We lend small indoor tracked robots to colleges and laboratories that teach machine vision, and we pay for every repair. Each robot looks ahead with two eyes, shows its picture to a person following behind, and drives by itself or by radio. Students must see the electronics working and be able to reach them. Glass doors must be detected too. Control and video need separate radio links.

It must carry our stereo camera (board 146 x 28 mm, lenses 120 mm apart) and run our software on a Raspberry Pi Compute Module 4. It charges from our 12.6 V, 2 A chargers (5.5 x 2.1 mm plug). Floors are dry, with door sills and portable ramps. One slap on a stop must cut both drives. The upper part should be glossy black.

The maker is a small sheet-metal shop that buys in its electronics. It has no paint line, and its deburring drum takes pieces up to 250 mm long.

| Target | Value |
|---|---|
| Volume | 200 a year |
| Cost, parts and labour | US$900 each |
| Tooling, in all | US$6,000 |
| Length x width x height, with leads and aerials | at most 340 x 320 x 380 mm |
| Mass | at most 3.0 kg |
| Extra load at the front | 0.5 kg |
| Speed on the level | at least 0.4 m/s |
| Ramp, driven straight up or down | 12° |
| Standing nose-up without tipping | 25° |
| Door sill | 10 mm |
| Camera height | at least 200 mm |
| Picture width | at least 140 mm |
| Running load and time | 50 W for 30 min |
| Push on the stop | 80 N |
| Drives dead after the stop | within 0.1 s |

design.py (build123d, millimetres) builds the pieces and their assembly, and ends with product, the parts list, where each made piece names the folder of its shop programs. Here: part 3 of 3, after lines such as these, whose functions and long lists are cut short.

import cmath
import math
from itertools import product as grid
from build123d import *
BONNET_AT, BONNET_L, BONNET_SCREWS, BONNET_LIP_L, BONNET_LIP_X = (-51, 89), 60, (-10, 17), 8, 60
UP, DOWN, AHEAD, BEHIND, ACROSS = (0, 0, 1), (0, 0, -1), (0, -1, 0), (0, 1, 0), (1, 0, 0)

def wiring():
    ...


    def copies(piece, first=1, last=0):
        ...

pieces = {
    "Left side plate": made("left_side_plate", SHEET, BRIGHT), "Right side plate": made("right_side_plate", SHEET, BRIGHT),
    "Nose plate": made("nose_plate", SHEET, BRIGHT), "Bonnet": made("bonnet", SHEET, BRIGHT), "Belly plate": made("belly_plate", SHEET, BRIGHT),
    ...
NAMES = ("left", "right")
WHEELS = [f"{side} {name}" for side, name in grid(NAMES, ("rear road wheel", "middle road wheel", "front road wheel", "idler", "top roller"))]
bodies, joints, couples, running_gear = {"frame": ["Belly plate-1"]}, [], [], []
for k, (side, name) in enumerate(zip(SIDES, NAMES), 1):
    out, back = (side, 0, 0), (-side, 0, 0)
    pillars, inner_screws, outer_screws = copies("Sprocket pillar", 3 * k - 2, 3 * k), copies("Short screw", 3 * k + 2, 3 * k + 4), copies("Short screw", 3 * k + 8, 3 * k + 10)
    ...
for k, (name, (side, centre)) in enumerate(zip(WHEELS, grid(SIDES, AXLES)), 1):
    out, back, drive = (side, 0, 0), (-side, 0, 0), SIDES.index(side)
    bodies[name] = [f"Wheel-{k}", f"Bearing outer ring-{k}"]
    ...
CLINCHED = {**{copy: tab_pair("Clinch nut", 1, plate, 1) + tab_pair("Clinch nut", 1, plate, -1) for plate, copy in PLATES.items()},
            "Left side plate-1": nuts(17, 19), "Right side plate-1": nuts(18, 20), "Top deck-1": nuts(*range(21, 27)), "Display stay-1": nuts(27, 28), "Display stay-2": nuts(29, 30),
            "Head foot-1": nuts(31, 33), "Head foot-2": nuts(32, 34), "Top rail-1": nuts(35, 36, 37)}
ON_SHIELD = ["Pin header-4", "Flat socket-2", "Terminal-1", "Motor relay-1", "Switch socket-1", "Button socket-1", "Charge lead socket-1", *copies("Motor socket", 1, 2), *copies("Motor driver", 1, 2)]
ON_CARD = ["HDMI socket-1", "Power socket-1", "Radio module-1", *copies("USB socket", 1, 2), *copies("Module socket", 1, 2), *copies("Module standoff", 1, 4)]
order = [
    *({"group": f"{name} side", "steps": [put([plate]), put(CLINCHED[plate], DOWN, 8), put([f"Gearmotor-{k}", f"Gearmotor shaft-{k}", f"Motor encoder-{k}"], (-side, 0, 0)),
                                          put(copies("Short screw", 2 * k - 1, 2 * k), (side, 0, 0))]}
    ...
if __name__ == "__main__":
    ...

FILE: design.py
    MATED = [("Silver plug-1", "USB socket-1"), ("USB plug-1", "USB socket-2"), ("Angled plug-1", "Camera socket-1"), ("Controller plug-1", "Controller socket-1"),
             ("HDMI plug-1", "HDMI socket-1"), ("HDMI plug-2", "Display video socket-1"), ("Power plug-2", "Display power socket-1"), ("Flat plug-2", "Flat socket-2"), ("Motor plug-2", "Motor socket-2"),
             *((f"{name} plug-1", f"{name} socket-1") for name in ("Power", "Sensor", "Ranger", "Flat", "Switch", "Motor", "Button", "Charge lead"))]
    product = {
        "name": "Tracked vision robot",
        "yearly": 200,
        "pieces": pieces,
        "bodies": bodies,
        "joins": [*[[f"Bearing outer ring-{k}", f"Wheel-{k}", how] for k, how in grid(range(1, len(WHEELS) + 1), ("press", "stake"))],
                  *[[c, copy, "press"] for copy, pressed in CLINCHED.items() for c in pressed],
                  *[[a, b, "press"] for a, b in MATED],  # plugs are held by their sprung contacts and detents and come out by hand
                  ["Cable tie-1", "Top deck-1", "tie"], *[[c, "Belly plate-1", "glue"] for c in copies("Battery pad", 1, 2)],
                  *[[c, "Motor shield-1", "solder"] for c in (*copies("Pin header", 1, 3), *ON_SHIELD)],
                  *[[c, "Vision card-1", "solder"] for c in (*ON_CARD, "Sensor socket-1", "Flat socket-1")],
                  ["Controller parts-1", "Controller board-1", "solder"], ["Heat sink-1", "Processor-1", "glue"], ["Main switch-1", "Top deck-1", "snap"],
                  *[[strap, held, "tie"] for strap, held in grid(copies("Battery strap", 1, 2), ("Battery-1", "Belly plate-1"))]],
        "joints": joints,
        "couples": couples,
        # The motor gives 0.222 N m an amp above its idle 0.2 A: 0.29 N m at its rated 1.5 A, up to 205 rpm on the battery, and 0.57 N m at the driver's limit of 2.75 A.
        # That is 12 N a track at 0.46 m/s, and 23 N at most on the overhung motor shaft. The tracks slip at about 0.25 N m.
        # Its weight acts 68 ahead of the rear road wheels and 110 up: it tips backward at 31.6 degrees, or 0.62 g. The controller ramps at 2 m/s2 by the encoders, and the vision card
        # turns back from slopes over 15 degrees by its tilt sensor; both together ask 0.48 g. In reverse on ramps the controller holds 0.2 m/s.
        "drives": [{"joint": f"{name} drive", "by": [f"Gearmotor-{k}", f"Gearmotor shaft-{k}"], "rated": 0.29, "peak": 0.57, "speed": 1070, "brake": False} for k, name in enumerate(NAMES, 1)],
        # The sprockets stand clear of the floor and roll the robot through the tracks; it steers by running them at different speeds
        "rolls": {"along": list(AHEAD), "wheels": [[f"{name} drive", f"Outer disc-{k}"] for k, name in enumerate(NAMES, 1)]},
        "tools": [{"on": "Bonnet-1", "at": [0, *BONNET_AT], "payload_kg": 0.5}],
        # Rails
        #   11.1 V, 4.4 A running, 6.9 A at most: battery, battery plug (10 A), shield terminal, 10 A slow fuse, a MOSFET that blocks a reversed battery, and the main switch, which cuts everything.
        #   11.1 V, 3 A running, 5.5 A at most: to both motor drivers through a MOSFET that the drive button holds on (1 mA) and that starts softly. Pressed, or with a lead broken, it cuts the drives
        #   and the coil of the motor relay, which is fed from ahead of the MOSFET so that turning motors cannot hold it. At rest the relay parts each motor from its driver and shorts it.
        #   12.6 V, 2 A: from a 3-cell charger in the deck's socket, by a twin lead and a diode on the shield to the battery, whichever way the main switch stands.
        #   5 V, 2.6 A:  step-down converter on the shield; to controller and encoders, and by a 4 A fuse and the flat cable (three cores out, three back) to the vision card.
        #   3.3 V, 0.5 A: converter on the vision card, for its radio and tilt sensor.
        # Loads
        #   Left and right gearmotor (1.5 A; no brake): a DRV8874 driver each on the shield, by the outer cores of the motor's six leads. It limits the current to 2.75 A, shuts down when hot,
        #   and lets the motor coast while the controller is in reset.
        #   Left and right encoder: the four inner cores, to the controller, which holds each track's speed by them and cuts a motor that has stood under power for a second (4 K in its winding).
        #   Controller: commands from the vision card by the USB cable; PWM to the drivers, and the state of the drive button, by the headers. After a stop it waits for a new command, and until then shorts the motors through their drivers.
        #   Stereo camera (0.4 A): USB cable. Ranger: five-wire ribbon. Display (0.6 A): HDMI cable and twin lead. Antennas: a coaxial lead each. All end on the vision card,
        #   whose USB and HDMI pairs each pass an ESD array at their socket.
        "cables": wiring(),  # the flat cable, the ribbons and the twin leads are drawn core by core
        "order": order,
        "show": [{"move": {"roll": 400}, "seconds": 2}, {"move": {"roll": -150}, "seconds": 2.5}, {"move": {"roll": 0}, "seconds": 1.5}],
        "carries": [{"on": ["Bonnet-1"], "newtons": 5}],
        "spec": {"grams": 2700,  # an estimate: the 1.2 kg chassis with head, display and battery
                 "volts": 11.1, "watts": 50, "loads": [*({"joint": f"{name} drive", "newton_metres": 1.09} for name in NAMES), {"on": "Drive button cap-1", "newtons": 80, "way": list(DOWN)}]},
    }
